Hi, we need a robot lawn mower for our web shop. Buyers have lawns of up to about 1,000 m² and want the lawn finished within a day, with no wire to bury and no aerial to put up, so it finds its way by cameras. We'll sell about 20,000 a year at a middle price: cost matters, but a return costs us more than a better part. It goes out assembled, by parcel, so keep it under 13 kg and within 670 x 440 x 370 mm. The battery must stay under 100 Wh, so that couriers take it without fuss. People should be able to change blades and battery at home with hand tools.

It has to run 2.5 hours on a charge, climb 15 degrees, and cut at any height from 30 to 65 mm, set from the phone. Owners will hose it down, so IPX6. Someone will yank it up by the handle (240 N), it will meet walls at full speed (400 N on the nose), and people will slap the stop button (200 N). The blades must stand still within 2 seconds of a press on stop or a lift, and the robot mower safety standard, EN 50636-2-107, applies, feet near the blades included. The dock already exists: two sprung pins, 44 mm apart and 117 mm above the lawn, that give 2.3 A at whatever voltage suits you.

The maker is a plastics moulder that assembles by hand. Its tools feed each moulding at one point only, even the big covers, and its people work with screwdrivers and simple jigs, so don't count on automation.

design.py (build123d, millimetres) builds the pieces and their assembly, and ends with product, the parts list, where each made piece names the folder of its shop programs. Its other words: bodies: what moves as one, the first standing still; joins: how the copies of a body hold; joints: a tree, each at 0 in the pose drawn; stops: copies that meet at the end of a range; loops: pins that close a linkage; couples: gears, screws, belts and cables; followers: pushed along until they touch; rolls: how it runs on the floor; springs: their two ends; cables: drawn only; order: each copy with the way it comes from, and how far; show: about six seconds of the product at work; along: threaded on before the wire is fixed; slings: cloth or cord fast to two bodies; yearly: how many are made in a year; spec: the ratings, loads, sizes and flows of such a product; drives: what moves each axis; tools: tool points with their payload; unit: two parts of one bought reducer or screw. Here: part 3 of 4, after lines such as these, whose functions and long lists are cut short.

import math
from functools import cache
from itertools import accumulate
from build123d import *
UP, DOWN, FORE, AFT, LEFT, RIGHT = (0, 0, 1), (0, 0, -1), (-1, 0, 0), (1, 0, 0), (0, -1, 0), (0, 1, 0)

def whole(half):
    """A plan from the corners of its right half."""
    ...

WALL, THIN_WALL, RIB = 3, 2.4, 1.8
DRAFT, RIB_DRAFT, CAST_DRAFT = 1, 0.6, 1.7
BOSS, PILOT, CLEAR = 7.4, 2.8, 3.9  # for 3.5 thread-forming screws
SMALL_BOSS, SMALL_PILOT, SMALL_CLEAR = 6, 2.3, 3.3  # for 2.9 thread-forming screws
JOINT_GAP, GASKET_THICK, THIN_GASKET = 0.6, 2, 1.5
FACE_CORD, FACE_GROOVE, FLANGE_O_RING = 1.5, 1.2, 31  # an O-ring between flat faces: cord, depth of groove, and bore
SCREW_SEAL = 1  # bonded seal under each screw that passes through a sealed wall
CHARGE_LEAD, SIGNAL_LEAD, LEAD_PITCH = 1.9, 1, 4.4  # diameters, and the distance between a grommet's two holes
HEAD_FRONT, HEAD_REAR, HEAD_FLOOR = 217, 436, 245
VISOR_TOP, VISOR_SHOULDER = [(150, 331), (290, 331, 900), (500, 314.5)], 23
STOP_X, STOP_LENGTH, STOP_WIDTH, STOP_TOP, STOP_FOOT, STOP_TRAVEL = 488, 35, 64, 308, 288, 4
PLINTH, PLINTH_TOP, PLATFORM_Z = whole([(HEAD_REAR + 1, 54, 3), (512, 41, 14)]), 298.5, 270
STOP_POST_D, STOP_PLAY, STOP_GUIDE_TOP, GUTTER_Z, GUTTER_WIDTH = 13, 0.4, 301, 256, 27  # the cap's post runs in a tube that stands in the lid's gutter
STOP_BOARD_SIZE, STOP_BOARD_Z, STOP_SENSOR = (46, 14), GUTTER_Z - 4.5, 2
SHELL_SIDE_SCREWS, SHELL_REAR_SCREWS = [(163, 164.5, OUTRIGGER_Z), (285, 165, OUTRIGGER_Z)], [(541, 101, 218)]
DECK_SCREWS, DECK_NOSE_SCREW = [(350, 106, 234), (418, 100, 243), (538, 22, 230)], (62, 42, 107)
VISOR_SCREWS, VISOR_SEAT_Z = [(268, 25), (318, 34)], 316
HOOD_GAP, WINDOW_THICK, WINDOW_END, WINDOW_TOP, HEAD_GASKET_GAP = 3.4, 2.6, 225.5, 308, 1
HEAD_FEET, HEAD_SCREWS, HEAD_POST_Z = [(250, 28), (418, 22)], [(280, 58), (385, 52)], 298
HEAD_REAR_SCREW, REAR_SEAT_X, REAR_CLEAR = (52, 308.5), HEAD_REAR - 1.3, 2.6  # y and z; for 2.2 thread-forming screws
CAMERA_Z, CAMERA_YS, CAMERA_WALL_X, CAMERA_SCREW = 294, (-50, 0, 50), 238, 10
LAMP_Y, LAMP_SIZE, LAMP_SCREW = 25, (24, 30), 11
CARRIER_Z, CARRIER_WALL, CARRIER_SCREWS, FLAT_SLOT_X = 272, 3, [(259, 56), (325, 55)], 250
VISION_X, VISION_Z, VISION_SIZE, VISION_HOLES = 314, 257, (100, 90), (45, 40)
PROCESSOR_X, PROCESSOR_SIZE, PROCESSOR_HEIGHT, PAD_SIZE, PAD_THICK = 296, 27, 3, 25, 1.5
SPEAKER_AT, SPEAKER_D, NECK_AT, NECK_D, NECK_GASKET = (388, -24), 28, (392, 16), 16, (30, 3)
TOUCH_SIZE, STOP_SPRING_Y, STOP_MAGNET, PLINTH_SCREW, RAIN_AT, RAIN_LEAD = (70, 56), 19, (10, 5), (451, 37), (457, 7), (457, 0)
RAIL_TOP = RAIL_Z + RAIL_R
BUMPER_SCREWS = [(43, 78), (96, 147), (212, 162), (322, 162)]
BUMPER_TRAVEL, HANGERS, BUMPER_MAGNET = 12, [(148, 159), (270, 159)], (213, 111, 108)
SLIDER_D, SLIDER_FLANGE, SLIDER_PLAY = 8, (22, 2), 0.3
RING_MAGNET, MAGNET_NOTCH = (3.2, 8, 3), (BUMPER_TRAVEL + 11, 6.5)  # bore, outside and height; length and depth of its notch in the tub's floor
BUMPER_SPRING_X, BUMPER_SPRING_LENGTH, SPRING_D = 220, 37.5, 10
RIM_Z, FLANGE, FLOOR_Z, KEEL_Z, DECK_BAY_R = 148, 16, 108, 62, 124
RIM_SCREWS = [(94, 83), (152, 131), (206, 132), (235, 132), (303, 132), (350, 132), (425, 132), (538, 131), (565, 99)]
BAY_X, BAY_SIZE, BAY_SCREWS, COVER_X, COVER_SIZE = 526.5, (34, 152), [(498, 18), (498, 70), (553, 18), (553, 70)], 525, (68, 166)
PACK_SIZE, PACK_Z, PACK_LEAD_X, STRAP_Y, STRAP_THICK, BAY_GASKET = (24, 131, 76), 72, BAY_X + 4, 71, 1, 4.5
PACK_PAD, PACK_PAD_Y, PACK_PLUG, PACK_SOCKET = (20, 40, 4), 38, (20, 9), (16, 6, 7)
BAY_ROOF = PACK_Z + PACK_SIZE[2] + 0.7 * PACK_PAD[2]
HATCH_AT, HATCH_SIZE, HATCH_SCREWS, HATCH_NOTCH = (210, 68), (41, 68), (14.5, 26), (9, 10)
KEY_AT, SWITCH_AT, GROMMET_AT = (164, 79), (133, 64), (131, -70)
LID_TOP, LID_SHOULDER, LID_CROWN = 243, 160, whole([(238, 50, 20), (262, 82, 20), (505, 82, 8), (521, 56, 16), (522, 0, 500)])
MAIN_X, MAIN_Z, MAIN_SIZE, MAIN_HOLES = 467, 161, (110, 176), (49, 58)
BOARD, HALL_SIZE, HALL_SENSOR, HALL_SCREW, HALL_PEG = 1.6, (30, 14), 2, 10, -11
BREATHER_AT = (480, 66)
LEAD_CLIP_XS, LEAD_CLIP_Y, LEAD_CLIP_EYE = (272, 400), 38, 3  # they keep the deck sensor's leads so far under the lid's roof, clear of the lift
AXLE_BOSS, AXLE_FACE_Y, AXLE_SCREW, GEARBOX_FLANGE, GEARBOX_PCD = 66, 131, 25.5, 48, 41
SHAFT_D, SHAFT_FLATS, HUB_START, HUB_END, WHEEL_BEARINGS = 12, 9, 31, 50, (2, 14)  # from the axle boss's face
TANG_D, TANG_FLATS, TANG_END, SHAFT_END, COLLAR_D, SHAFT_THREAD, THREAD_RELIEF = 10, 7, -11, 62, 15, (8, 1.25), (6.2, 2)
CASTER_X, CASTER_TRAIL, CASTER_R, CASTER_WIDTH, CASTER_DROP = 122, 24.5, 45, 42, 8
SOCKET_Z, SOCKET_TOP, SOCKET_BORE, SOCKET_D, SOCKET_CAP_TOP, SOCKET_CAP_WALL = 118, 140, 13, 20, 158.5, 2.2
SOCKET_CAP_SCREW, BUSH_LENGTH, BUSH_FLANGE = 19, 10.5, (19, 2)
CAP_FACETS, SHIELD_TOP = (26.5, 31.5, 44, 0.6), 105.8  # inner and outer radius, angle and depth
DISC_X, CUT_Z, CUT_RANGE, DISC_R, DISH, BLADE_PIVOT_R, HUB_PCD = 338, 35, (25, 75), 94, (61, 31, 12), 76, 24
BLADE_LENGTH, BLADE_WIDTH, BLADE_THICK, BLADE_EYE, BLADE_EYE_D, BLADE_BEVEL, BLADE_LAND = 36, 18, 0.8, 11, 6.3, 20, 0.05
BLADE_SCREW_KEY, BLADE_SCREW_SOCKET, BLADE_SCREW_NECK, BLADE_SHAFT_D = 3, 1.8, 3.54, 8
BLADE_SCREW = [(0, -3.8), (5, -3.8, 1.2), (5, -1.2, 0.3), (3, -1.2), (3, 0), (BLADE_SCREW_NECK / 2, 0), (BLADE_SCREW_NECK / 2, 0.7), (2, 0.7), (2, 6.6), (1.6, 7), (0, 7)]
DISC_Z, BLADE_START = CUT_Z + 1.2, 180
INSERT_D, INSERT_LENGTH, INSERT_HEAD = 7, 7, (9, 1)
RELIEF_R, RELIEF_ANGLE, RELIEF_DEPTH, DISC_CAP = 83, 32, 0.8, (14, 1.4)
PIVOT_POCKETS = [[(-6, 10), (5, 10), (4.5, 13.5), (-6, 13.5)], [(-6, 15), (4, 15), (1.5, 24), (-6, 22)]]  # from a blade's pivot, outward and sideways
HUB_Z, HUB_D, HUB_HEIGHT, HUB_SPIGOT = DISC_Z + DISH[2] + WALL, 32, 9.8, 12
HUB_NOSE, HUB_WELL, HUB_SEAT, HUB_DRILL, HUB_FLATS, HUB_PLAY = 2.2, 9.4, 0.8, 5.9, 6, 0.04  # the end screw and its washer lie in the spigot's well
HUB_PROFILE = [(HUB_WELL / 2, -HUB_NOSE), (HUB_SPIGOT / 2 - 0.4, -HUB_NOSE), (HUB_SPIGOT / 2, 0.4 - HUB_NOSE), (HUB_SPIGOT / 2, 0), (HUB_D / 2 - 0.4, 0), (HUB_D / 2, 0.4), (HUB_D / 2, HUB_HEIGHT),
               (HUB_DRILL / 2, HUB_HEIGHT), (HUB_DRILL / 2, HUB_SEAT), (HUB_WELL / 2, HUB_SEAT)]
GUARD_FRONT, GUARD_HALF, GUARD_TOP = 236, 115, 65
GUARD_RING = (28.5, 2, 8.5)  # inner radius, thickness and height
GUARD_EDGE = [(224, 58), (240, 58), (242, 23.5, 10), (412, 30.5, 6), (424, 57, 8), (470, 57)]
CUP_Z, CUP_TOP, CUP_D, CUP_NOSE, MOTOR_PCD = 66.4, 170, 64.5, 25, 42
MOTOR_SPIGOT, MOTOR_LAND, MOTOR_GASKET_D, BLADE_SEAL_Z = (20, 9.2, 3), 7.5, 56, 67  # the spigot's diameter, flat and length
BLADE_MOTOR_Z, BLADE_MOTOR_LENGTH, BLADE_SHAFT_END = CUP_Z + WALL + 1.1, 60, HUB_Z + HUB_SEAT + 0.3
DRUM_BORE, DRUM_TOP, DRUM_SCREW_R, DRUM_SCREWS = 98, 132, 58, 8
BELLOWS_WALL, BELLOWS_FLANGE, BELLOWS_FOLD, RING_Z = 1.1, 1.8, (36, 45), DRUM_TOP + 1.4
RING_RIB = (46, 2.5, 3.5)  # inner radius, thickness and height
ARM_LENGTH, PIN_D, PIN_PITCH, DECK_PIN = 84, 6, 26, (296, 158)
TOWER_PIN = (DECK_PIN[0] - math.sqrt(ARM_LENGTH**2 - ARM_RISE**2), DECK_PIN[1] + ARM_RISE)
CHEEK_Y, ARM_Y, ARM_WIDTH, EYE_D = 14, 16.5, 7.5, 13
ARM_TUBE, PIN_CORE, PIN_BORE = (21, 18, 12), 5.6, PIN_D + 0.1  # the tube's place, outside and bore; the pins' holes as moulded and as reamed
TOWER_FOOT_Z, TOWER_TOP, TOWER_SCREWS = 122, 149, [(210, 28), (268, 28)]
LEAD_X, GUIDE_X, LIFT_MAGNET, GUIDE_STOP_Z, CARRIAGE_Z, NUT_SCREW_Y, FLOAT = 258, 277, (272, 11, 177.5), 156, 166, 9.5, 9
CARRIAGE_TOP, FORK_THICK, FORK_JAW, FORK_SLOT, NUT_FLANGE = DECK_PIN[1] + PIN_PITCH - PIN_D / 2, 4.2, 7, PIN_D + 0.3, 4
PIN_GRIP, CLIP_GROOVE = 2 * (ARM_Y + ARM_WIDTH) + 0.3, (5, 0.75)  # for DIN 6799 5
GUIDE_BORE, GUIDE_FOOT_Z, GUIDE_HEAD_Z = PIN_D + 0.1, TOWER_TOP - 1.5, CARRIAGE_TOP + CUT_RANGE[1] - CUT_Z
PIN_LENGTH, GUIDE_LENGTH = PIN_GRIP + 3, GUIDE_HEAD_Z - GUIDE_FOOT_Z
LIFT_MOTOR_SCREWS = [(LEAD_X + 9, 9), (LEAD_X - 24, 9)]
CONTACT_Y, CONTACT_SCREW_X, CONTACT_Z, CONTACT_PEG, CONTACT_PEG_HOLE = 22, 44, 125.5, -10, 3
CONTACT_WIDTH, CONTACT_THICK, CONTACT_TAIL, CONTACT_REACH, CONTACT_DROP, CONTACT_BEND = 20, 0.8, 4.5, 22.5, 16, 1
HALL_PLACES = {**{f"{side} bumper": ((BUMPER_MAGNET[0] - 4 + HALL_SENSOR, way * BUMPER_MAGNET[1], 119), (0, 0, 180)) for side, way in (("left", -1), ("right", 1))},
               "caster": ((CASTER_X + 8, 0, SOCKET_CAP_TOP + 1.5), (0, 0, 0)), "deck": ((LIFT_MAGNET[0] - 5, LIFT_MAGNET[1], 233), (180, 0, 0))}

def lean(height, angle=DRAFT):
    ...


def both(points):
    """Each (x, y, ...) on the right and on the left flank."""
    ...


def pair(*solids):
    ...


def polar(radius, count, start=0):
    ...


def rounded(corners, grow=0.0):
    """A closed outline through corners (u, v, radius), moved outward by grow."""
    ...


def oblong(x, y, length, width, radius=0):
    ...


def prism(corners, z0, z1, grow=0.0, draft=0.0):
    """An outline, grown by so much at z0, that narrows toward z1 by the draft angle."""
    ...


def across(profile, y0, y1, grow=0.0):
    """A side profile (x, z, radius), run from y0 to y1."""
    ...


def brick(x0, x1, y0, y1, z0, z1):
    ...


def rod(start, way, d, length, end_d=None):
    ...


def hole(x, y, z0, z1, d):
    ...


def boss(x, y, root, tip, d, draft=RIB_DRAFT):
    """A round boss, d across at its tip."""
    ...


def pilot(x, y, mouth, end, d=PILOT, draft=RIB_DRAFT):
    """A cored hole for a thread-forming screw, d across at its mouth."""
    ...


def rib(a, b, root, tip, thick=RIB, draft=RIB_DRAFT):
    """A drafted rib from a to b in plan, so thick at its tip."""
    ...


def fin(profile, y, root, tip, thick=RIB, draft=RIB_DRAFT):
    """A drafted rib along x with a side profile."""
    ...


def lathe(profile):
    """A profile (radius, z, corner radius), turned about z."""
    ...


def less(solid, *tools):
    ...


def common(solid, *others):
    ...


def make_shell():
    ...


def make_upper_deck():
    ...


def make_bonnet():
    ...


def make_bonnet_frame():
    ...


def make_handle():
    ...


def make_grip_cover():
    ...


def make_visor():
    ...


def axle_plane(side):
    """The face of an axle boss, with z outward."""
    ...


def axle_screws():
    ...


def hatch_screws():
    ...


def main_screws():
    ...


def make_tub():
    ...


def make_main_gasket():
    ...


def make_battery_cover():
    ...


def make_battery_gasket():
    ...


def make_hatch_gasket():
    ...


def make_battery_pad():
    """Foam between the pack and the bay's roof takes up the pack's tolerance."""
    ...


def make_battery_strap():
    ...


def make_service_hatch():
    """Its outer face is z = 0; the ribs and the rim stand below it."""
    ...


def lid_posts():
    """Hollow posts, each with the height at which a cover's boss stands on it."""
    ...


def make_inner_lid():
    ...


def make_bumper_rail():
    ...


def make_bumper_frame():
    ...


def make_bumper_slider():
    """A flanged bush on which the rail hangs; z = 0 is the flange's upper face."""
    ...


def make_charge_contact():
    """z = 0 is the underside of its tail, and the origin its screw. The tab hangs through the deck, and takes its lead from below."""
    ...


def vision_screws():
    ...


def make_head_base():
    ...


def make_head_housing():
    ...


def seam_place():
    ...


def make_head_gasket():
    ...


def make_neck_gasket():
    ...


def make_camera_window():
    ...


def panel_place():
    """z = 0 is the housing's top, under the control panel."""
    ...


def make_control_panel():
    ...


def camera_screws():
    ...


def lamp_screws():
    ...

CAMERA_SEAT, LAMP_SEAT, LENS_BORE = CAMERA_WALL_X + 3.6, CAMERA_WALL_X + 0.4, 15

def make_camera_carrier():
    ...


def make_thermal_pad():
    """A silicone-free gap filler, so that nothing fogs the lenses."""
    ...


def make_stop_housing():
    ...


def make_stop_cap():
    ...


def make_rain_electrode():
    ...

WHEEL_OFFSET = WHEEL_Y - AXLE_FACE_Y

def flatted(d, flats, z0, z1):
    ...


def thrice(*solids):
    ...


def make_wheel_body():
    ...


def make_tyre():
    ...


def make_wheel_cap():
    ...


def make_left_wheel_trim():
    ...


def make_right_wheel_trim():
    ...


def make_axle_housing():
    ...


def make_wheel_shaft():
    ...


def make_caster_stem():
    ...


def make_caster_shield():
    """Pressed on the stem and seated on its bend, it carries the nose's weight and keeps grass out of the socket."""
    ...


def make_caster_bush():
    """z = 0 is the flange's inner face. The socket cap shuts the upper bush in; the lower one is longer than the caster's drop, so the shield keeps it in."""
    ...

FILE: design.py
def make_caster_cap():
    inner, outer, angle, depth = CAP_FACETS
    facet = Face(Plane.XZ * rounded([(inner - 0.5, 21), (inner + 0.5, 20.4 - depth), (outer - 0.5, 20.15 - depth), (outer + 0.7, 21)]))
    with BuildPart() as cap:
        add(lathe([(7, 17), (23, 17), (25, 18.2), (31.8, 18), (31.9, 14), (33.68, 14), (33.82, 20), (24, 20.6), (22, 19.4), (16.5, 19.4), (16, 18.7), (15, 18.7), (14.5, 19.4), (7, 19.4)]))
        add(thrice(Solid.revolve(facet, angle, Axis.Z)), mode=Mode.SUBTRACT)
    return cap.part


# ---------------------------------------------------------------- Cutting deck: the origin is on the disc's axis, at the lawn
def guard_form(t):
    x = GUARD_FRONT - DISC_X
    wire = lambda r, front, z: Wire([Edge.make_three_point_arc((0, -r, z), (r, 0, z), (0, r, z)), *Wire.make_polygon([(0, r, z), (front, r, z), (front, -r, z), (0, -r, z)], close=False).edges()])
    body = Solid.make_loft([wire(GUARD_HALF + 1 - t, x - 1 + t, 15 - t), wire(GUARD_HALF - 1.5 - t, x + 1 + t, GUARD_TOP - t)], ruled=True)
    top = body.edges().group_by(Axis.Z)[-1]
    return body.fillet(12 - t, [e for e in top if e.center().X > x + 10])


def under_guard():
    edge = [(x - DISC_X, *rest) for x, *rest in GUARD_EDGE]
    return across([(-160, edge[0][1]), *edge[1:-1], (180, edge[-1][1]), (180, -30), (-160, -30)], -160, 160)


def cup_screws():
    return polar(MOTOR_PCD / 2, 3, 60)


def guard_screws():
    return polar(MOTOR_PCD / 2, 3)


def make_disc_guard():
    """The cup's nose centres it, and the heads of the cup's screws clock it."""
    (bore, thick, height), roof = GUARD_RING, GUARD_TOP - WALL
    with BuildPart() as guard:
        add(guard_form(0))
        add([guard_form(WALL), under_guard()], mode=Mode.SUBTRACT)
        # Ribs on top, and the land on which the cup stands  #
        add([boss(0, 0, GUARD_TOP - 1, CUP_Z, 53.4), *(Rot(0, 0, 22.5 + 45 * k) * rib((47, 0), (100, 0), GUARD_TOP - 1, CUP_Z) for k in range(8))])
        # A ring under the roof keeps it flat on the bellows' flange between the screws  #
        add(less(boss(0, 0, roof + 1, roof - height, 2 * (bore + thick)), pilot(0, 0, roof - height, roof + 1, 2 * bore)))
        add([hole(0, 0, 55, 70, CUP_NOSE + 0.5), *(hole(x, y, 55, 70, 4.4) for x, y in guard_screws()), *(hole(x, y, 55, 70, 8) for x, y in cup_screws())], mode=Mode.SUBTRACT)
    return guard.part


def blade_pivots():
    return polar(BLADE_PIVOT_R, 3, BLADE_START)


def disc_reliefs():
    """The shallow step in the rim round each blade, and the pockets beside its pivot."""
    at = lambda radius, angle: polar(radius, 1, angle)[0]
    wedge = prism(whole([at(RELIEF_R - 8, RELIEF_ANGLE - 11), at(DISC_R + 8, RELIEF_ANGLE + 3), (DISC_R + 30, 0)]), DISC_Z - 1, DISC_Z + RELIEF_DEPTH)
    pockets = pair(*(Pos(BLADE_PIVOT_R, 0) * prism(corners, DISC_Z - 1, DISC_Z + RELIEF_DEPTH) for corners in PIVOT_POCKETS))
    return [Rot(0, 0, BLADE_START) * s for s in thrice(less(wedge, hole(0, 0, 30, 40, 2 * RELIEF_R)), *pockets)]


def make_cutting_disc():
    """Its closed centre lies just under the hub's end screw, which so cannot back out."""
    (outer, inner, rise), (cap, cap_height), socket = DISH, DISC_CAP, HUB_SPIGOT / 2 + 0.05
    section = [(0, DISC_Z + rise - cap_height), (cap / 2, DISC_Z + rise - cap_height, 0.8), (cap / 2 + 0.4, DISC_Z + rise), (inner, DISC_Z + rise, 6), (outer, DISC_Z, 6), (DISC_R - 0.1, DISC_Z),
               (DISC_R, DISC_Z + RELIEF_DEPTH), (DISC_R - 0.2, DISC_Z + 6), (DISC_R - 2.4, DISC_Z + 6), (DISC_R - 2.6, DISC_Z + WALL), (outer + 0.6, DISC_Z + WALL, 4), (inner + 0.6, HUB_Z, 8),
               (socket, HUB_Z), (socket, HUB_Z - HUB_NOSE - 0.2), (0, HUB_Z - HUB_NOSE - 0.2)]
    with BuildPart() as disc:
        add(lathe(section))
        add([boss(x, y, DISC_Z + 1, DISC_Z + INSERT_LENGTH, INSERT_D + 6) for x, y in blade_pivots()])
        add([*disc_reliefs(), *(hole(x, y, DISC_Z - 1, HUB_Z, INSERT_D - 0.04) for x, y in blade_pivots()), *(hole(x, y, 40, 60, 4.4) for x, y in polar(HUB_PCD / 2, 3, BLADE_START))], mode=Mode.SUBTRACT)
    return disc.part


def make_disc_hub():
    """z = 0 is the face on which the disc lies. The shaft's two flats drive it, and the end screw, tightened to 1 N m, holds it up against their shoulders."""
    with BuildPart() as hub:
        add(lathe(HUB_PROFILE))
        add([flatted(BLADE_SHAFT_D + HUB_PLAY, HUB_FLATS + HUB_PLAY, 0, HUB_HEIGHT), *(hole(x, y, -1, 12, 4) for x, y in polar(HUB_PCD / 2, 3, BLADE_START))], mode=Mode.SUBTRACT)
    return hub.part


def blade_outline():
    return oblong(BLADE_LENGTH / 2 - BLADE_EYE, 0, BLADE_LENGTH, BLADE_WIDTH, 0.5)


def make_blade():
    """The origin is its eye, on the underside; both long edges are ground."""
    run, half = (BLADE_THICK - BLADE_LAND) / math.tan(math.radians(BLADE_BEVEL)), BLADE_WIDTH / 2
    with BuildPart() as blade:
        with BuildSketch(Plane.YZ.offset(-BLADE_EYE)):
            Polygon((-half, 0), (half, 0), (half, BLADE_LAND), (half - run, BLADE_THICK), (run - half, BLADE_THICK), (-half, BLADE_LAND), align=None)
        extrude(amount=BLADE_LENGTH)
        add(prism(blade_outline(), -1, 2), mode=Mode.INTERSECT)
        Hole(BLADE_EYE_D / 2)
    return blade.part


def make_blade_screw():
    """An M4 shoulder screw, tightened to 2 N m on the end of its brass insert; z = 0 is the shoulder's face, and the thread points up."""
    with BuildPart() as screw:
        add(lathe(BLADE_SCREW))
        with BuildSketch(Plane.XY.offset(BLADE_SCREW[0][1])):
            RegularPolygon(BLADE_SCREW_KEY / 2, 6, major_radius=False)
        extrude(amount=BLADE_SCREW_SOCKET, mode=Mode.SUBTRACT)
    return screw.part


def pin_holes(x, z, d):
    return [rod((x, -30, z + k * PIN_PITCH), RIGHT, d, 60) for k in (0, 1)]


def plate(profile, y, thick, middle, low, high):
    """An upright plate with a side profile, drafted both ways from the height middle, where it is so thick."""
    xs = [p[0] for p in profile]
    halves = [rib((min(xs) - 5, y), (max(xs) + 5, y), middle, z, thick - 2 * lean(z - middle, RIB_DRAFT)) for z in (high, min(low, middle - 1))]
    return common(across(profile, y - 9, y + 9), halves[0].fuse(halves[1]))


def cheeks(profile, middle, low, high):
    """Two plates for a pair of lift pins."""
    return pair(plate(profile, CHEEK_Y, 4.2, middle, low, high))


def motor_spigot(z0, z1, play=0.0):
    d, flat, _ = MOTOR_SPIGOT
    return common(hole(0, 0, z0, z1, d + play), brick(-d, flat + play / 2, -d, d, z0, z1))


@cache
def cup_moulding():
    x, z, r = DECK_PIN[0] - DISC_X, DECK_PIN[1], CUP_D / 2
    flare, top, floor, nose = lean(CUP_TOP - CUP_Z, RIB_DRAFT), z + PIN_PITCH + 7, CUP_Z + WALL, GUARD_TOP - WALL
    with BuildPart() as cup:
        add(lathe([(5, nose), (CUP_NOSE / 2 - 0.6, nose), (CUP_NOSE / 2, nose + 0.8), (CUP_NOSE / 2 + 0.1, CUP_Z), (r, CUP_Z), (r + flare, CUP_TOP), (r + flare - 2.8, CUP_TOP), (r - 2.8, floor), (8.4, floor),
                   (8.4, BLADE_SEAL_Z), (7.98, BLADE_SEAL_Z - 0.5), (7.98, BLADE_SEAL_Z - 4), (5, BLADE_SEAL_Z - 4)]))
        add(cheeks([(-28.3, z - 14), (-28.3, CUP_TOP), (-33, top, 3), (x - 6.6, top, 6), (x - 7, CUP_TOP), (x - 6.6, z - 7, 6), (-32, z - 7)], CUP_TOP, z - 14, top))
        # The motor stands on six lands, with its spigot in a seat over the seal
        add([boss(u, v, floor - 1, BLADE_MOTOR_Z, MOTOR_LAND) for u, v in cup_screws() + guard_screws()])
        add([*pin_holes(x, z, PIN_CORE), motor_spigot(BLADE_SEAL_Z, floor + 1, 0.15), *(hole(u, v, 60, BLADE_MOTOR_Z + 1, 4.4) for u, v in cup_screws() + guard_screws())], mode=Mode.SUBTRACT)
    return cup.part


def make_motor_cup():
    with BuildPart() as cup:
        add(cup_moulding())
        add(pin_holes(DECK_PIN[0] - DISC_X, DECK_PIN[1], PIN_BORE), mode=Mode.SUBTRACT)
    return cup.part


def motor_gasket_holes():
    return [(0, 0, MOTOR_SPIGOT[0] + 0.6), *((x, y, MOTOR_LAND + 0.4) for x, y in cup_screws() + guard_screws())]


def make_motor_gasket():
    with BuildPart() as gasket:
        add(hole(0, 0, 0, THIN_GASKET, MOTOR_GASKET_D))
        add([hole(x, y, 0, THIN_GASKET, d) for x, y, d in motor_gasket_holes()], mode=Mode.SUBTRACT)
    return gasket.part


def bellows_line():
    """The middle of the bellows' wall, from the cup up to the drum."""
    low, high, folds = GUARD_TOP + BELLOWS_FLANGE / 2, DRUM_TOP + BELLOWS_FLANGE / 2, 4
    step = (high - low) / (2 * folds + 1)
    return [(27, low), *((BELLOWS_FOLD[k % 2], low + k * step) for k in range(2 * folds + 2)), (53.5, high)]


def make_bellows():
    """Its folds are thin and deep, so that the deck's own weight stretches it to the lowest cut."""
    line = [Vector(r, 0, z) for r, z in bellows_line()]
    ways = [(b - a).normalized().cross(Vector(0, 1, 0)) for a, b in zip(line, line[1:])]
    walls = [BELLOWS_WALL if 1 < k < len(line) - 2 else BELLOWS_FLANGE for k in range(len(line))]
    mitres = [(a + b) * (wall / 2 / (1 + a.dot(b))) for a, b, wall in zip(ways[:1] + ways, ways + ways[-1:], walls)]
    with BuildPart() as bellows:
        add(lathe([(p.X, p.Z) for p in [*(p + m for p, m in zip(line, mitres)), *reversed([p - m for p, m in zip(line, mitres)])]]))
    return bellows.part


def make_bellows_ring():
    """Its rib keeps it flat between the screws."""
    bore, thick, height = RING_RIB
    with BuildPart() as ring:
        with BuildSketch():
            Circle(54)
            with PolarLocations(DRUM_SCREW_R, DRUM_SCREWS, 180 / DRUM_SCREWS):
                with Locations((-3, 0)):
                    SlotOverall(16, 10)
                Circle(CLEAR / 2, mode=Mode.SUBTRACT)
            Circle(bore, mode=Mode.SUBTRACT)
        extrude(amount=WALL)
        add(lathe([(bore, WALL), (bore + thick, WALL), (bore + thick - 0.1, WALL + height), (bore + 0.1, WALL + height)]))
    return ring.part


# ---------------------------------------------------------------- Deck lift  #
@cache
def tower_moulding():
    x, z = TOWER_PIN
    body, top = whole([(182, 21, 4), (274, 21, 4), (283, 12, 4)]), z + PIN_PITCH + 7
    with BuildPart() as tower:
        add([prism(body, TOWER_FOOT_Z, TOWER_TOP, 0, DRAFT), *(prism(oblong(u, v * 0.9, 12, 17, 3), TOWER_FOOT_Z, TOWER_FOOT_Z + WALL) for u, v in both(TOWER_SCREWS))])
        add(prism(body, TOWER_FOOT_Z - 1, TOWER_TOP - WALL, -WALL, DRAFT), mode=Mode.SUBTRACT)
        add([*cheeks([(199, TOWER_TOP - 1), (x - 7, top, 6), (x + 7, top, 6), (x + 9, TOWER_TOP - 1)], TOWER_TOP - 1, TOWER_TOP, top),
             rib((x - 9, -CHEEK_Y), (x - 9, CHEEK_Y), TOWER_TOP - 1, z + 6, 2.4), boss(GUIDE_X, 0, TOWER_TOP - 1, GUIDE_STOP_Z, 10.6),
             boss(LEAD_X, 0, TOWER_TOP - 1, GUIDE_STOP_Z - NUT_FLANGE, 15.4)])
        add([*pin_holes(x, z, PIN_CORE), hole(LEAD_X, 0, 140, 160, 12), hole(GUIDE_X, 0, GUIDE_FOOT_Z, 160, PIN_D - 0.06), *(hole(u, v, 140, 150, 3.3) for u, v in both(LIFT_MOTOR_SCREWS)),
             *(hole(u, v, 120, 130, CLEAR) for u, v in both(TOWER_SCREWS))], mode=Mode.SUBTRACT)
    return tower.part


def make_lift_tower():
    with BuildPart() as tower:
        add(tower_moulding())
        add(pin_holes(*TOWER_PIN, PIN_BORE), mode=Mode.SUBTRACT)
    return tower.part


def arm_eyes(d):
    return [rod((x, -30, 0), RIGHT, d, 60) for x in (0, ARM_LENGTH)]


def arm_cores():
    x, _, bore = ARM_TUBE
    return [*arm_eyes(PIN_CORE), rod((x, 30, 0), LEFT, bore + 0.5, 60, bore - 0.7)]


@cache
def arm_moulding():
    """An H with a fork at each end; the origin is the tower's pin. The tube between its legs keeps the deck from rolling."""
    y, (tube_x, tube_d, _) = ARM_Y + ARM_WIDTH / 2, ARM_TUBE
    leg = [(0, -5), (tube_x, -10, 20), (55, -3.5), (ARM_LENGTH, -3.5), (ARM_LENGTH, 5), (tube_x, 12, 20), (0, 5)]
    with BuildPart() as arm:
        add([rod((x, side * ARM_Y, 0), (0, side, 0), EYE_D, ARM_WIDTH) for x in (0, ARM_LENGTH) for side in (1, -1)])
        add([*pair(plate(leg, y, 4.6, 0, -10, 12)), rod((tube_x, -y, 0), RIGHT, tube_d, 2 * y)])
        add(arm_cores(), mode=Mode.SUBTRACT)
    return arm.part


def make_lift_arm():
    with BuildPart() as arm:
        add(arm_moulding())
        add(arm_eyes(PIN_BORE), mode=Mode.SUBTRACT)
    return arm.part


def fork_slot():
    """The deck's upper pin runs in it. The fork is one thin blade, in which the pin may rock, so that the deck's roll does not reach the guide."""
    z, half = DECK_PIN[1] + PIN_PITCH, FORK_SLOT / 2
    return across([(DECK_PIN[0] - 7, z - half, 3), (DECK_PIN[0] + 12, z - half), (DECK_PIN[0] + 12, z + half), (DECK_PIN[0] - 7, z + half, 3)], -5, 5)


@cache
def carriage_moulding():
    tip, top, jaw = DECK_PIN[0] + 5, CARRIAGE_Z + WALL, CARRIAGE_TOP + PIN_D + FORK_JAW
    x, y, z = LIFT_MAGNET
    with BuildPart() as carriage:
        add(prism(whole([(LEAD_X - 8, 16, 6), (GUIDE_X + 2, 16, 6), (GUIDE_X + 8, 9, 3), (tip + 0.4, 6, 1)]), CARRIAGE_Z, top, 0, DRAFT))
        add([boss(GUIDE_X, 0, top - 1, CARRIAGE_TOP, 11.4), boss(x, y, top - 1, z, BOSS),
             fin([(GUIDE_X + 4, top - 1), (GUIDE_X + 4, CARRIAGE_TOP - 1), (GUIDE_X + 5, CARRIAGE_TOP - 1), (GUIDE_X + 6, jaw, 2), (tip - 0.5, jaw, 2), (tip - 0.2, top - 1)], 0, top - 1, jaw, FORK_THICK - 0.2)])
        add([fork_slot(), hole(LEAD_X, 0, 160, 190, 10.4), pilot(GUIDE_X, 0, CARRIAGE_Z, CARRIAGE_TOP, PIN_D - 0.2), pilot(x, y, z, top - 0.5, SMALL_PILOT),
             *(hole(LEAD_X, v, 160, 190, 4.2) for v in (NUT_SCREW_Y, -NUT_SCREW_Y))], mode=Mode.SUBTRACT)
    return carriage.part


def make_lift_carriage():
    """It lies on the lead screw's nut, and lifts off it when the deck rides over a bump."""
    with BuildPart() as carriage:
        add(carriage_moulding())
        add(hole(GUIDE_X, 0, CARRIAGE_Z, CARRIAGE_TOP, GUIDE_BORE), mode=Mode.SUBTRACT)
    return carriage.part


def pin_profile(length):
    """z = 0 is under the head."""
    r = PIN_D / 2
    return [(0, 2), (4.5, 2, 0.5), (4.5, 0, 0.2), (r, 0), (r, 0.6 - length), (r - 0.5, -length), (0, -length)]


def make_lift_pin():
    with BuildPart() as pin:
        add(lathe(pin_profile(PIN_LENGTH)))
        add(less(hole(0, 0, -PIN_GRIP, -PIN_GRIP - CLIP_GROOVE[1], 8), hole(0, 0, 0, -60, CLIP_GROOVE[0])), mode=Mode.SUBTRACT)
    return pin.part


def make_guide_pin():
    """Its end is knurled, where it is pressed into the tower."""
    with BuildPart() as pin:
        add(lathe(pin_profile(GUIDE_LENGTH)))
    return pin.part


# ---------------------------------------------------------------- Boards and springs  #
def bare_board(size, holes, radius=3):
    with BuildPart() as board:
        with BuildSketch() as outline:
            RectangleRounded(*size, radius)
            for x, y, d in holes:
                with Locations((x, y)):
                    Circle(d / 2, mode=Mode.SUBTRACT)
        extrude(outline.sketch, amount=BOARD)
    return board.part


MAIN_DRILLS = [(x - MAIN_X, y, 3.2) for x, y in main_screws()]
VISION_DRILLS = [(x - VISION_X, y, 3.2) for x, y in vision_screws()]
HALL_DRILLS = [(HALL_SCREW, 0, 3.2), (HALL_PEG, 0, 2.2)]
STOP_DRILLS = [(way * STOP_SPRING_Y, 0, 3.2) for way in (1, -1)]
LAMP_DRILLS = [(0, LAMP_SCREW, 2.2), (0, -LAMP_SCREW, 2.2)]


def make_main_board():
    return bare_board(MAIN_SIZE, MAIN_DRILLS)


def make_vision_board():
    return bare_board(VISION_SIZE, VISION_DRILLS)


def make_hall_board():
    return bare_board(HALL_SIZE, HALL_DRILLS)


def make_stop_board():
    return bare_board(STOP_BOARD_SIZE, STOP_DRILLS)


def make_lamp_board():
    return bare_board(LAMP_SIZE, LAMP_DRILLS)


def make_touch_board():
    return bare_board(TOUCH_SIZE, [])


def ring(bore, outside, height):
    with BuildPart() as part:
        with BuildSketch() as outline:
            Circle(outside / 2)
            Circle(bore / 2, mode=Mode.SUBTRACT)
        extrude(outline.sketch, amount=height)
    return part.part


# The bumper's two springs take 0.78 J of the 1.44 J at full speed, and the rail's flex and the braked wheels the rest
BUMPER_SPRING = dict(wire=1.4, outer=SPRING_D, active_coils=13, free_length=BUMPER_SPRING_LENGTH + 2, fitted_length=BUMPER_SPRING_LENGTH)
CASTER_SPRING = dict(wire=1.1, outer=18.6, active_coils=3, free_length=22, fitted_length=round(SOCKET_Z - BUSH_FLANGE[1] - SHIELD_TOP, 1))
STOP_SPRING = dict(wire=0.7, outer=7.5, active_coils=14, free_length=41, fitted_length=round(STOP_TOP - THIN_WALL - PLATFORM_Z, 1))


def coil(spring):
    return ring(spring["outer"] - 2 * spring["wire"], spring["outer"], spring["fitted_length"])


def make_bumper_spring():
    return coil(BUMPER_SPRING)


def make_caster_spring():
    """It throws the caster out when the nose leaves the lawn, however the mower hangs."""
    return coil(CASTER_SPRING)


def make_stop_spring():
    return coil(STOP_SPRING)


# ---------------------------------------------------------------- Bought parts
def pan_screw(d, length, head, height, point=0.12):
    tip = 0.1 * d if point > 0.5 else 0.39 * d
    with BuildPart() as screw:
        add(lathe([(0, -length), (tip, -length), (d / 2, point * d - length), (d / 2, 0), (head / 2, 0), (head / 2, height, 0.45 * height), (0, height)]))
        add([prism(oblong(0, 0, a * head, b * head), 0.45 * height, height + 1) for a, b in ((0.55, 0.13), (0.13, 0.55))], mode=Mode.SUBTRACT)
    return screw.part


def tapping_screw(d, length):
    return pan_screw(d, length, round(1.9 * d - 0.04, 1), 0.83 * d, 0.8)


def socket_screw(profile, key, depth):
    top = max(p[1] for p in profile)
    with BuildPart() as screw:
        add(lathe(profile))
        add(prism(polar(key / math.sqrt(3), 6), top - depth, top + 1), mode=Mode.SUBTRACT)
    return screw.part


def make_wheel_nut():
    with BuildPart() as nut:
        add([prism(polar(7.5, 6), 0, 6.8), rod((0, 0, 6.8), UP, 12.2, 2.4, 10.4)])
        add(hole(0, 0, -1, 10, 8), mode=Mode.SUBTRACT)
    return nut.part


def make_insert():
    """z = 0 is its end, flush with the disc's underside; its head lies on top of the disc's boss."""
    head, height = INSERT_HEAD
    with BuildPart() as insert:
        add(lathe([(2, 0), (INSERT_D / 2, 0), (INSERT_D / 2, INSERT_LENGTH), (head / 2, INSERT_LENGTH), (head / 2, INSERT_LENGTH + height), (2, INSERT_LENGTH + height)]))
    return insert.part


def make_e_clip():
    with BuildPart() as clip:
        add(ring(5, 11, 0.7))
        add(prism([(0, -2.05), (6, -2.6), (6, 2.6), (0, 2.05)], -1, 2), mode=Mode.SUBTRACT)
    return clip.part


def o_ring(bore, cord):
    with BuildPart() as seal:
        Torus((bore + cord) / 2, cord / 2)
    return seal.part

def lip_seal(bore, outside, width):
    with BuildPart() as seal:
        add(lathe([(bore / 2, 0.4), (bore / 2 + 1.2, 0.4), (bore / 2 + 1.6, width - 1.2), (outside / 2 - 1.3, width - 1.2), (outside / 2 - 1.3, 0), (outside / 2, 0), (outside / 2, width), (bore / 2 + 0.4, width)]))
    return seal.part


def disc(d, height):
    with BuildPart() as part:
        add(hole(0, 0, 0, height, d))
    return part.part


def slab(length, width, height):
    with BuildPart() as part:
        add(prism(oblong(0, 0, length, width, 1), 0, height))
    return part.part


def make_wheel_gearbox():
    with BuildPart() as case:
        add(lathe([(10.05, 2), (13.96, 2), (13.96, 0), (GEARBOX_FLANGE / 2, 0), (GEARBOX_FLANGE / 2, -12), (21, -13), (21, -50), (2.55, -50), (2.55, -47), (17.6, -47), (17.6, -14), (10.05, -14)]))
        add([hole(x, y, -8, 1, 3) for x, y in polar(GEARBOX_PCD / 2, 4, 45)], mode=Mode.SUBTRACT)
    return case.part


def make_gearbox_output():
    """The planet carriers, with a double-D socket for the wheel shaft."""
    with BuildPart() as output:
        add(lathe([(0, 1), (10, 1), (10, -14.1), (17, -14.1), (17, -24), (14, -24), (14, -26), (17, -26), (17, -35), (14, -35), (14, -37), (17, -37), (17, -46.9), (4.5, -46.9), (4.5, -38), (0, -38)]))
        add([flatted(TANG_D + 0.04, TANG_FLATS + 0.04, TANG_END - 0.5, 0), hole(0, 0, 0, 2, TANG_D + 0.04)], mode=Mode.SUBTRACT)
    return output.part


def make_wheel_motor():
    """Housing, wound stator and Hall sensors."""
    with BuildPart() as case:
        add(lathe([(2.55, -50), (21, -50), (21, -100, 2), (0, -100), (0, -97), (2.55, -97), (2.55, -92), (19, -92), (19, -87), (10.5, -87), (10.5, -60), (19, -60), (19, -55), (2.55, -55)]))
    return case.part


def make_wheel_rotor():
    with BuildPart() as rotor:
        add(lathe([(0, -38.5), (4, -38.5), (4, -46.5), (2.5, -46.5), (2.5, -60), (10, -60), (10, -87), (2.5, -87), (2.5, -96.9), (0, -96.9)]))
    return rotor.part


def make_blade_motor():
    """Housing and wound stator; z = 0 is its mounting face."""
    top, (d, _, length) = BLADE_MOTOR_LENGTH, MOTOR_SPIGOT
    with BuildPart() as case:
        add(lathe([(7, 0), (28.5, 0), (28.5, top, 2), (0, top), (0, top - 2), (11, top - 2), (11, top - 10), (26, top - 10), (26, top - 15), (13.5, top - 15), (13.5, 16), (26, 16), (26, 11), (11, 11), (11, 2), (7, 2)]))
        add(common(motor_spigot(-length, 0), lathe([(7, -length), (d / 2 - 0.6, -length), (d / 2 + 1, 1.6 - length), (d / 2 + 1, 0), (7, 0)])))
        add([hole(x, y, -1, 9, 4) for x, y in cup_screws() + guard_screws()], mode=Mode.SUBTRACT)
    return case.part


def make_blade_rotor():
    end, top = BLADE_SHAFT_END - BLADE_MOTOR_Z, BLADE_MOTOR_LENGTH - 2.5
    with BuildPart() as rotor:
        add(lathe([(0, end), (3.5, end), (3.99, end + 0.5), (3.99, 1), (4, 2), (4, 9), (5.5, 9), (5.5, 16), (13, 16), (13, top - 12.5), (5.5, top - 12.5), (5.5, top - 6.5), (4, top - 6.5), (4, top), (0, top)]))
        add([*pair(brick(-5, 5, HUB_FLATS / 2, 5, end - 1, HUB_Z + HUB_HEIGHT - BLADE_MOTOR_Z)), hole(0, 0, end, end + 10, 4)], mode=Mode.SUBTRACT)
    return rotor.part


def make_lift_motor():
    """z = 0 is its mounting face, and the origin the lead screw. The encoder's cap ends the motor."""
    with BuildPart() as case:
        add([prism(oblong(-8, 0, 46, 32, 3), -22, 0), rod((-31, 3, -13), FORE, 24.4, 30), rod((-61, 3, -13), FORE, 23, 10), hole(0, 0, 0, 2, 11.6)])
        add([hole(0, 0, -16, 3, 6.06), hole(0, 0, -14, -6, 20.4), *(hole(x - LEAD_X, y, -5, 1, 3) for x, y in both(LIFT_MOTOR_SCREWS))], mode=Mode.SUBTRACT)
    return case.part


LEAD_LENGTH = GUIDE_LENGTH + 2.5


def make_lift_screw():
    with BuildPart() as screw:
        add(lathe([(0, -15.9), (3, -15.9), (3, -13.9), (10, -13.9), (10, -6.1), (3, -6.1), (3, 3), (4, 3), (4, LEAD_LENGTH - 1), (3, LEAD_LENGTH), (0, LEAD_LENGTH)]))
    return screw.part


def make_lift_nut():
    with BuildPart() as nut:
        add(lathe([(4, -NUT_FLANGE), (13, -NUT_FLANGE), (13, 0), (5.1, 0), (5.1, 12), (4, 12)]))
        add([hole(0, y, -NUT_FLANGE, 0, 3) for y in (NUT_SCREW_Y, -NUT_SCREW_Y)], mode=Mode.SUBTRACT)
    return nut.part


def make_battery_pack():
    """Six 21700 cells side by side, under their protection board."""
    thick, width, height = PACK_SIZE
    pitch = (width - 22) / 5
    with BuildPart() as pack:
        add([hole(0, (k - 2.5) * pitch, 1, 72, 22) for k in range(6)])
        add([prism(oblong(0, 0, thick, width, 10), z0, z1) for z0, z1 in ((0, 6), (height - 10, height))])
        add(prism(oblong(PACK_LEAD_X - BAY_X, 0, PACK_SOCKET[1], PACK_SOCKET[0], 1), height - PACK_SOCKET[2], height, 0.2), mode=Mode.SUBTRACT)
    return pack.part


def make_rocker_switch():
    with BuildPart() as switch:
        add([brick(-9.5, 9.5, -6.35, 6.35, -11, 0), brick(-10.5, 10.5, -7.5, 7.5, 0, 2), across([(-8.3, 2), (8.3, 2), (8.3, 5), (0, 3), (-8.3, 3)], -5, 5)])
        add([*(brick(x - 0.4, x + 0.4, -2.4, 2.4, -17.1, -11) for x in (-3.5, 3.5)), across([(-9.5, -7), (-10.2, -3.05), (10.2, -3.05), (9.5, -7)], -3, 3)])
    return switch.part


def snap_socket(length, width, depth):
    """A panel socket with a bezel at z = 0 and two catches behind a 3 mm wall."""
    return [prism(oblong(0, 0, length, width), -depth, 0), prism(oblong(0, 0, length + 4, width + 4, 2), 0, 1.5),
            across([(-length / 2, -7), (-length / 2 - 0.7, -3.05), (length / 2 + 0.7, -3.05), (length / 2, -7)], -3, 3)]


def make_battery_plug():
    """The pack slides onto its pointed nose."""
    nose, (*section, depth) = BAY_ROOF - PACK_Z - PACK_SIZE[2], PACK_SOCKET
    with BuildPart() as plug:
        add([*snap_socket(*PACK_PLUG, 12), prism(oblong(0, 0, *section, 1.6), 1.5, nose + depth - 3), prism(oblong(0, 0, *section, 1.6), nose + depth - 3, nose + depth - 0.8, 0, 28)])
    return plug.part


def make_key_socket():
    with BuildPart() as socket:
        add(snap_socket(30, 16, 16))
        add(brick(-10, 10, -3, 3, -11, 2), mode=Mode.SUBTRACT)
    return socket.part


def make_safety_key():
    with BuildPart() as key:
        add([brick(-10, 10, -3, 3, -11, 1.5), prism(oblong(0, 0, 40, 18, 8), 1.5, 3.5), hole(0, 0, 3.5, 5, 21), brick(-1.5, 1.5, -10, 10, 5, 9.5), brick(-10, 10, -1, 1, 5, 7)])
        add([prism(oblong(x, 0, 2.5, 13, 1), 3.5, 9) for x in (-17, 17)])
    return key.part


def make_service_socket():
    with BuildPart() as socket:
        add(snap_socket(16, 9, 12))
        add(prism(oblong(0, 0, 8.4, 2.7, 1.2), -6, 2), mode=Mode.SUBTRACT)
    return socket.part


def grommet(lead):
    """Drawn free: a 12 mm hole in a 3 mm wall, which lies from z = 0 to 3, squeezes it round two leads."""
    with BuildPart() as plug:
        add(lathe([(0, -1.5), (8.5, -1.5, 0.8), (8.5, 0), (6.6, 0), (6.6, WALL), (7.3, WALL), (5.8, WALL + 2), (0, WALL + 2)]))
        add([hole(0, y, -2, WALL + 3, lead) for y in (LEAD_PITCH / 2, -LEAD_PITCH / 2)], mode=Mode.SUBTRACT)
    return plug.part


def make_lead_clip():
    """z = 0 is its adhesive back; the leads run along x, above its tongue."""
    tongue = [(-4, -1), (-2.8, -1), (-2.8, -4.5, 0.8), (2, -4.5, 0.8), (4.5, -1.8, 0.5), (6.5, -3.8), (5.7, -4.6), (4.5, -3.5), (2.5, -5.7, 2), (-4, -5.7, 2)]
    with BuildPart() as clip:
        add([prism(oblong(0, 0, 13, 13, 1), -1.5, 0), Rot(0, 0, 90) * across(tongue, -3, 3)])
    return clip.part


def make_breather():
    with BuildPart() as vent:
        add(lathe([(3.5, -6), (5.6, -6), (6.5, -3.05), (5.95, -3.05), (5.95, 0), (8, 0), (8, 5, 1.5), (0, 5), (0, 3), (3.5, 3)]))
    return vent.part


def make_camera():
    """z = 0 is the front of its board; the M12 lens points along z."""
    with BuildPart() as camera:
        add([prism(oblong(0, 0, 25, 25, 2), -1.2, 0), lathe([(0, 0), (7.45, 0), (7.45, 8), (6, 8), (6, 12), (7, 12), (7, 17.5), (5, 17.5), (4, 16.8), (0, 17.3)]), brick(-6, 6, -3, 3, -3.2, -1.2)])
        add([hole(u * CAMERA_SCREW, u * CAMERA_SCREW, -2, 1, 2.2) for u in (1, -1)], mode=Mode.SUBTRACT)
    return camera.part


def make_speaker():
    with BuildPart() as speaker:
        add(lathe([(0, 2), (12, 0.8), (12, 0), (SPEAKER_D / 2, 0), (SPEAKER_D / 2, 3), (8, 4), (8, 7), (0, 7)]))
    return speaker.part


def make_caster_magnet():
    with BuildPart() as magnet:
        add(lathe([(2.2, 0), (8, 0), (8, 4.5), (4.48, 4.5), (2.2, 2.22)]))
    return magnet.part


# ---------------------------------------------------------------- Places
def driven(at, way):
    """The place of a screw or pin whose shank points that way."""
    return Plane(at, z_dir=-Vector(way)).location


def screws(points, way):
    return [driven(point, way) for point in points]


def level(points, z):
    return [(x, y, z) for x, y, *_ in points]


def sealed_screws():
    """The 3.5 screws that pass through the lid or the head's base, each with the height of that wall's upper face."""
    return [*lid_posts(), *level(both([PLINTH_SCREW]), PLATFORM_Z), *level(both(HEAD_FEET), LID_TOP), *level(both(HEAD_SCREWS), HEAD_POST_Z)]


def hall_place(name):
    at, turn = HALL_PLACES[name]
    return Pos(*at) * Rot(*turn)


def on(place, x, y, z):
    return (place * Pos(x, y, z)).position


AXLES = [axle_plane(side).location for side in (-1, 1)]
WHEELS = [axle * Pos(0, 0, WHEEL_OFFSET) for axle in AXLES]
DECK_AXIS, CASTER_AXIS = Pos(DISC_X, 0, 0), Pos(CASTER_X, 0, 0)
CASTER_HUB = Plane((CASTER_X + CASTER_TRAIL, 0, CASTER_R), x_dir=AFT, z_dir=LEFT).location
BLADES = [DECK_AXIS * Rot(0, 0, BLADE_START + 120 * k) * Pos(BLADE_PIVOT_R, 0, 0) for k in range(3)]
LIFT_PINS = [(x, z + k * PIN_PITCH) for x, z in (TOWER_PIN, DECK_PIN) for k in (0, 1)]
MAIN_PLACE, VISION_PLACE, TOUCH_PLACE = Pos(MAIN_X, 0, MAIN_Z), Pos(VISION_X, 0, VISION_Z), panel_place() * Rot(180, 0, 0)
STOP_PLACE = Pos(STOP_X, 0, STOP_BOARD_Z) * Rot(180, 0, 90)
LAMP_PLACE = Plane((LAMP_SEAT, LAMP_Y, CAMERA_Z), x_dir=LEFT, z_dir=FORE).location
CAMERAS = [Plane((CAMERA_SEAT, y, CAMERA_Z), x_dir=UP, z_dir=FORE).location for y in CAMERA_YS]
# The Wi-Fi and cellular antennas are stuck under the housing's plastic roof, clear of the metal base
ANTENNAS = {"satellite": Pos(321, 0, CARRIER_Z + CARRIER_WALL), "wi-fi": TOUCH_PLACE * Pos(46, 0, WALL), "cellular": Pos(236, 0, VISOR_TOP[0][1] - HOOD_GAP - WALL) * Rot(180, 0, 0)}


def in_floor(at, depth):
    """A part in a recess of the tub's floor, facing down and lying across."""
    return Plane((*at, FLOOR_Z + depth), x_dir=RIGHT, z_dir=DOWN).location


if __name__ == "__main__":
    screw_22, screw_29, long_screw_29, screw_35, screw_42 = tapping_screw(2.2, 9.5), tapping_screw(2.9, 9.5), tapping_screw(2.9, 13), tapping_screw(3.5, 13), tapping_screw(4.2, 19)
    rear_seal, visor_seal, screw_seal = ring(2.2, 5.7, SCREW_SEAL), ring(2.9, 7.5, SCREW_SEAL), ring(3.5, 7.2, SCREW_SEAL)
    screw_m2 = socket_screw([(0, -4), (1, -4), (1, 0), (1.9, 0), (1.9, 2), (0, 2)], 1.5, 1)
    screw_m3x6, screw_m3x8, screw_m4x12, screw_m4x14 = pan_screw(3, 6, 5.6, 2.4), pan_screw(3, 8, 5.6, 2.4), pan_screw(4, 12, 8, 3.1), pan_screw(4, 14, 8, 3.1)
    button_m4, long_button_m4 = (socket_screw([(0, -length), (2, -length), (2, 0), (3.8, 0), (3.8, 0.35), (2.6, 2.2, 2), (0, 2.2)], 2.5, 1.3) for length in (8, 10))
    countersunk_m4 = socket_screw([(0, -12), (2, -12), (2, -2.48), (4.48, 0), (0, 0)], 2.5, 1.6)
    shoulder_screw = socket_screw([(0, -4), (1.5, -4), (1.5, 0), (2, 0), (2, WALL + FLOAT), (3.5, WALL + FLOAT), (3.5, WALL + FLOAT + 3), (0, WALL + FLOAT + 3)], 2, 1.5)
    inner_6001, outer_6001, inner_608, outer_608 = ring(12, 17.1, 8), ring(17.2, 28, 8), ring(8, 12.5, 7), ring(12.6, 22, 7)
    wheel_body, tyre, wheel_cap, left_trim, right_trim = make_wheel_body(), make_tyre(), make_wheel_cap(), make_left_wheel_trim(), make_right_wheel_trim()
    axle_housing, wheel_shaft, gearbox, gearbox_output, wheel_motor, wheel_rotor = make_axle_housing(), make_wheel_shaft(), make_wheel_gearbox(), make_gearbox_output(), make_wheel_motor(), make_wheel_rotor()
    axle_seal, wheel_washer, wheel_nut = lip_seal(12, 24, 5), ring(8.4, 16, 1.6), make_wheel_nut()
    axle_o_ring, flange_o_ring, battery_pad = o_ring(GEARBOX_FLANGE, 2), o_ring(FLANGE_O_RING, FACE_CORD), make_battery_pad()
    caster_bush, caster_cap, blade, blade_screw, insert = make_caster_bush(), make_caster_cap(), make_blade(), make_blade_screw(), make_insert()
    lift_arm, lift_pin, e_clip, slider, bumper_spring, stop_spring = make_lift_arm(), make_lift_pin(), make_e_clip(), make_bumper_slider(), make_bumper_spring(), make_stop_spring()
    lead_clip = make_lead_clip()
    hall_board, magnet, camera, electrode, contact = make_hall_board(), ring(*RING_MAGNET), make_camera(), make_rain_electrode(), make_charge_contact()
    origin, upside_down = Location(), Rot(180, 0, 0)
    assembly = Compound(children=[
        origin * make_tub(),  # Tub-1
        Pos(0, 0, RIM_Z) * make_main_gasket(),  # Main gasket-1
        origin * make_inner_lid(),  # Inner lid-1
        *[place * screw_35 for place in screws(level(both(RIM_SCREWS), RIM_Z - WALL), UP)],  # Rim screw
        origin * make_shell(),  # Shell-1
        origin * make_upper_deck(),  # Upper deck-1
        origin * make_bonnet(),  # Bonnet-1
        origin * make_bonnet_frame(),  # Bonnet frame-1
        origin * make_handle(),  # Handle-1
        origin * make_grip_cover(),  # Grip cover-1
        *[driven((x, y, z - WALL - SCREW_SEAL), UP) * screw_35 for x, y, z in lid_posts()],  # Cover screw
        *[driven((x, y, z - WALL), UP) * screw_35 for x, y, z in both([*SHELL_SIDE_SCREWS, DECK_NOSE_SCREW])],  # Outrigger screw
        *[Pos(CONTACT_SCREW_X, y, CONTACT_Z) * contact for y in (CONTACT_Y, -CONTACT_Y)],  # Charge contact
        *[Pos(CONTACT_SCREW_X, y, CONTACT_Z + CONTACT_THICK) * screw_29 for y in (CONTACT_Y, -CONTACT_Y)],  # Contact screw
        Pos(*BREATHER_AT, LID_TOP) * make_breather(),  # Breather-1
        *[Pos(x, LEAD_CLIP_Y, LID_TOP - WALL) * lead_clip for x in LEAD_CLIP_XS],  # Lead clip
        origin * make_head_base(),  # Head base-1
        origin * make_head_housing(),  # Head housing-1
        seam_place() * make_head_gasket(),  # Head gasket-1
        Pos(*NECK_AT, LID_TOP) * make_neck_gasket(),  # Neck gasket-1
        origin * make_visor(),  # Visor-1
        origin * make_camera_window(),  # Camera window-1
        panel_place() * make_control_panel(),  # Control panel-1
        TOUCH_PLACE * make_touch_board(),  # Touch board-1
        origin * make_camera_carrier(),  # Camera carrier-1
        *[place * camera for place in CAMERAS],  # Camera
        LAMP_PLACE * make_lamp_board(),  # Lamp board-1
        VISION_PLACE * make_vision_board(),  # Vision board-1
        Pos(PROCESSOR_X, 0, VISION_Z + BOARD) * slab(PROCESSOR_SIZE, PROCESSOR_SIZE, PROCESSOR_HEIGHT),  # Vision processor-1
        Pos(PROCESSOR_X, 0, VISION_Z + BOARD + PROCESSOR_HEIGHT) * make_thermal_pad(),  # Thermal pad-1
        Pos(*SPEAKER_AT, HEAD_FLOOR + WALL) * make_speaker(),  # Speaker-1
        ANTENNAS["satellite"] * slab(18, 18, 4),  # Satellite antenna-1
        ANTENNAS["wi-fi"] * slab(12, 32, 0.8),  # Wi-Fi antenna-1
        ANTENNAS["cellular"] * slab(20, 90, 0.8),  # Cellular antenna-1
        *[driven((CAMERA_SEAT + 1.2, y, z), FORE) * screw_m2 for y, z in camera_screws()],  # Camera screw
        *[driven((LAMP_SEAT - BOARD, y, z), AFT) * screw_m2 for y, z in lamp_screws()],  # Lamp screw
        *[place * screw_29 for place in screws(level(vision_screws(), VISION_Z + BOARD), DOWN)],  # Vision board screw
        *[place * screw_29 for place in screws(level(both(CARRIER_SCREWS), CARRIER_Z + CARRIER_WALL), DOWN)],  # Carrier screw
        *[place * long_screw_29 for place in screws(level(both(VISOR_SCREWS), VISOR_SEAT_Z - WALL - SCREW_SEAL), UP)],  # Visor screw
        *[place * visor_seal for place in screws(level(both(VISOR_SCREWS), VISOR_SEAT_Z - WALL), UP)],  # Visor seal
        *[place * screw_35 for place in screws(level(both(HEAD_SCREWS), HEAD_POST_Z - WALL - SCREW_SEAL), UP)],  # Head screw
        *[place * screw_22 for place in screws(both([(REAR_SEAT_X + SCREW_SEAL, *HEAD_REAR_SCREW)]), FORE)],  # Head rear screw
        *[place * rear_seal for place in screws(both([(REAR_SEAT_X, *HEAD_REAR_SCREW)]), FORE)],  # Rear seal
        *[place * screw_35 for place in screws(level(both(HEAD_FEET), LID_TOP - WALL - SCREW_SEAL), UP)],  # Head foot screw
        origin * make_stop_housing(),  # Stop housing-1
        origin * make_stop_cap(),  # Stop cap-1
        *[Pos(STOP_X, y, PLATFORM_Z) * stop_spring for y in (STOP_SPRING_Y, -STOP_SPRING_Y)],  # Stop spring
        Pos(STOP_X, 0, GUTTER_Z + STOP_TRAVEL + 0.2) * disc(*STOP_MAGNET),  # Stop magnet-1
        STOP_PLACE * make_stop_board(),  # Stop board-1
        *[STOP_PLACE * Pos(x, y, BOARD) * screw_29 for x, y, _ in STOP_DRILLS],  # Stop board screw
        *[Pos(x, y, PLINTH_TOP) * electrode for x, y in both([RAIN_AT])],  # Rain electrode
        *[place * screw_35 for place in screws(level(both([PLINTH_SCREW]), PLATFORM_Z - WALL - SCREW_SEAL), UP)],  # Stop housing screw
        *[driven((x, y, z - WALL), UP) * screw_seal for x, y, z in sealed_screws()],  # Screw seal
        MAIN_PLACE * make_main_board(),  # Main board-1
        *[place * screw_29 for place in screws(level(main_screws(), MAIN_Z + BOARD), DOWN)],  # Main board screw
        *[hall_place(name) * hall_board for name in HALL_PLACES],  # Hall board
        *[hall_place(name) * Pos(HALL_SCREW, 0, BOARD) * screw_29 for name in HALL_PLACES],  # Hall screw
        Pos(BAY_X, 0, PACK_Z) * make_battery_pack(),  # Battery pack-1
        *[Pos(BAY_X, y, PACK_Z + PACK_SIZE[2]) * battery_pad for y in (PACK_PAD_Y, -PACK_PAD_Y)],  # Battery pad
        in_floor((PACK_LEAD_X, 0), BAY_ROOF - FLOOR_Z) * make_battery_plug(),  # Battery plug-1
        Pos(BAY_X, 0, PACK_Z - STRAP_THICK) * make_battery_strap(),  # Battery strap-1
        *[driven((BAY_X, y, PACK_Z - STRAP_THICK), UP) * screw_29 for y in (STRAP_Y, -STRAP_Y)],  # Strap screw
        Pos(BAY_X, 0, KEEL_Z + WALL) * make_battery_gasket(),  # Battery gasket-1
        origin * make_battery_cover(),  # Battery cover-1
        *[place * screw_35 for place in screws(level(both(BAY_SCREWS), KEEL_Z), UP)],  # Battery cover screw
        Pos(*HATCH_AT, FLOOR_Z - 1) * make_hatch_gasket(),  # Hatch gasket-1
        Pos(*HATCH_AT, FLOOR_Z - THIN_WALL - 1) * make_service_hatch(),  # Service hatch-1
        *[place * screw_29 for place in screws(level(hatch_screws(), FLOOR_Z - THIN_WALL - 1), UP)],  # Hatch screw
        in_floor(HATCH_AT, 9) * make_service_socket(),  # Service socket-1
        in_floor(SWITCH_AT, 6) * make_rocker_switch(),  # Power switch-1
        in_floor(KEY_AT, 10) * make_key_socket(),  # Key socket-1
        in_floor(KEY_AT, 10) * make_safety_key(),  # Safety key-1
        Pos(*GROMMET_AT, FLOOR_Z + 7) * grommet(CHARGE_LEAD),  # Charge grommet-1
        Pos(*RAIN_LEAD, PLATFORM_Z - WALL) * grommet(SIGNAL_LEAD),  # Rain grommet-1
        origin * make_bumper_rail(),  # Bumper rail-1
        origin * make_bumper_frame(),  # Bumper frame-1
        *[place * screw_35 for place in screws(level(both(BUMPER_SCREWS), RAIL_TOP - 2 * WALL), UP)],  # Bumper screw
        *[Pos(x, y, RAIL_TOP - WALL) * slider for x, y in both(HANGERS)],  # Bumper slider
        *[place * screw_42 for place in screws(level(both(HANGERS), RAIL_TOP - WALL - SLIDER_FLANGE[1]), UP)],  # Hanger screw
        *[driven((BUMPER_SPRING_X, y, RAIL_TOP + SPRING_D / 2 + 0.1), FORE) * bumper_spring for _, y in both(HANGERS[1:])],  # Bumper spring
        *[Pos(*at) * magnet for at in both([BUMPER_MAGNET])],  # Bumper magnet
        *[axle * axle_housing for axle in AXLES],  # Axle housing
        *[axle * wheel_shaft for axle in AXLES],  # Wheel shaft
        *[axle * Pos(0, 0, z) * inner_6001 for axle in AXLES for z in WHEEL_BEARINGS],  # Axle bearing inner
        *[axle * Pos(0, 0, z) * outer_6001 for axle in AXLES for z in WHEEL_BEARINGS],  # Axle bearing outer
        *[axle * Pos(0, 0, WHEEL_BEARINGS[1] + 10) * axle_seal for axle in AXLES],  # Axle seal
        *[axle * gearbox for axle in AXLES],  # Wheel gearbox
        *[axle * gearbox_output for axle in AXLES],  # Gearbox output
        *[axle * wheel_motor for axle in AXLES],  # Wheel motor stator
        *[axle * wheel_rotor for axle in AXLES],  # Wheel motor rotor
        *[axle * Pos(0, 0, -1.35) * axle_o_ring for axle in AXLES],  # Axle O-ring
        *[axle * Pos(0, 0, FACE_GROOVE / 2) * flange_o_ring for axle in AXLES],  # Flange O-ring
        *[axle * Pos(x, y, WALL) * screw_m3x8 for axle in AXLES for x, y in polar(GEARBOX_PCD / 2, 4, 45)],  # Gearbox screw
        *[axle * Pos(x, y, WALL) * screw_35 for axle in AXLES for x, y in axle_screws()],  # Axle screw
        *[wheel * wheel_body for wheel in WHEELS],  # Wheel body
        *[wheel * tyre for wheel in WHEELS],  # Tyre
        *[axle * Pos(0, 0, HUB_END) * wheel_washer for axle in AXLES],  # Wheel washer
        *[axle * Pos(0, 0, HUB_END + 1.6) * wheel_nut for axle in AXLES],  # Wheel nut
        *[wheel * wheel_cap for wheel in WHEELS],  # Wheel cap
        *[WHEELS[0] * Rot(0, 0, 120 * k) * left_trim for k in range(3)],  # Left wheel trim
        *[WHEELS[1] * Rot(0, 0, 120 * k) * right_trim for k in range(3)],  # Right wheel trim
        CASTER_AXIS * make_caster_stem(),  # Caster stem-1
        CASTER_AXIS * make_caster_shield(),  # Caster shield-1
        CASTER_AXIS * Pos(0, 0, SHIELD_TOP) * make_caster_spring(),  # Caster spring-1
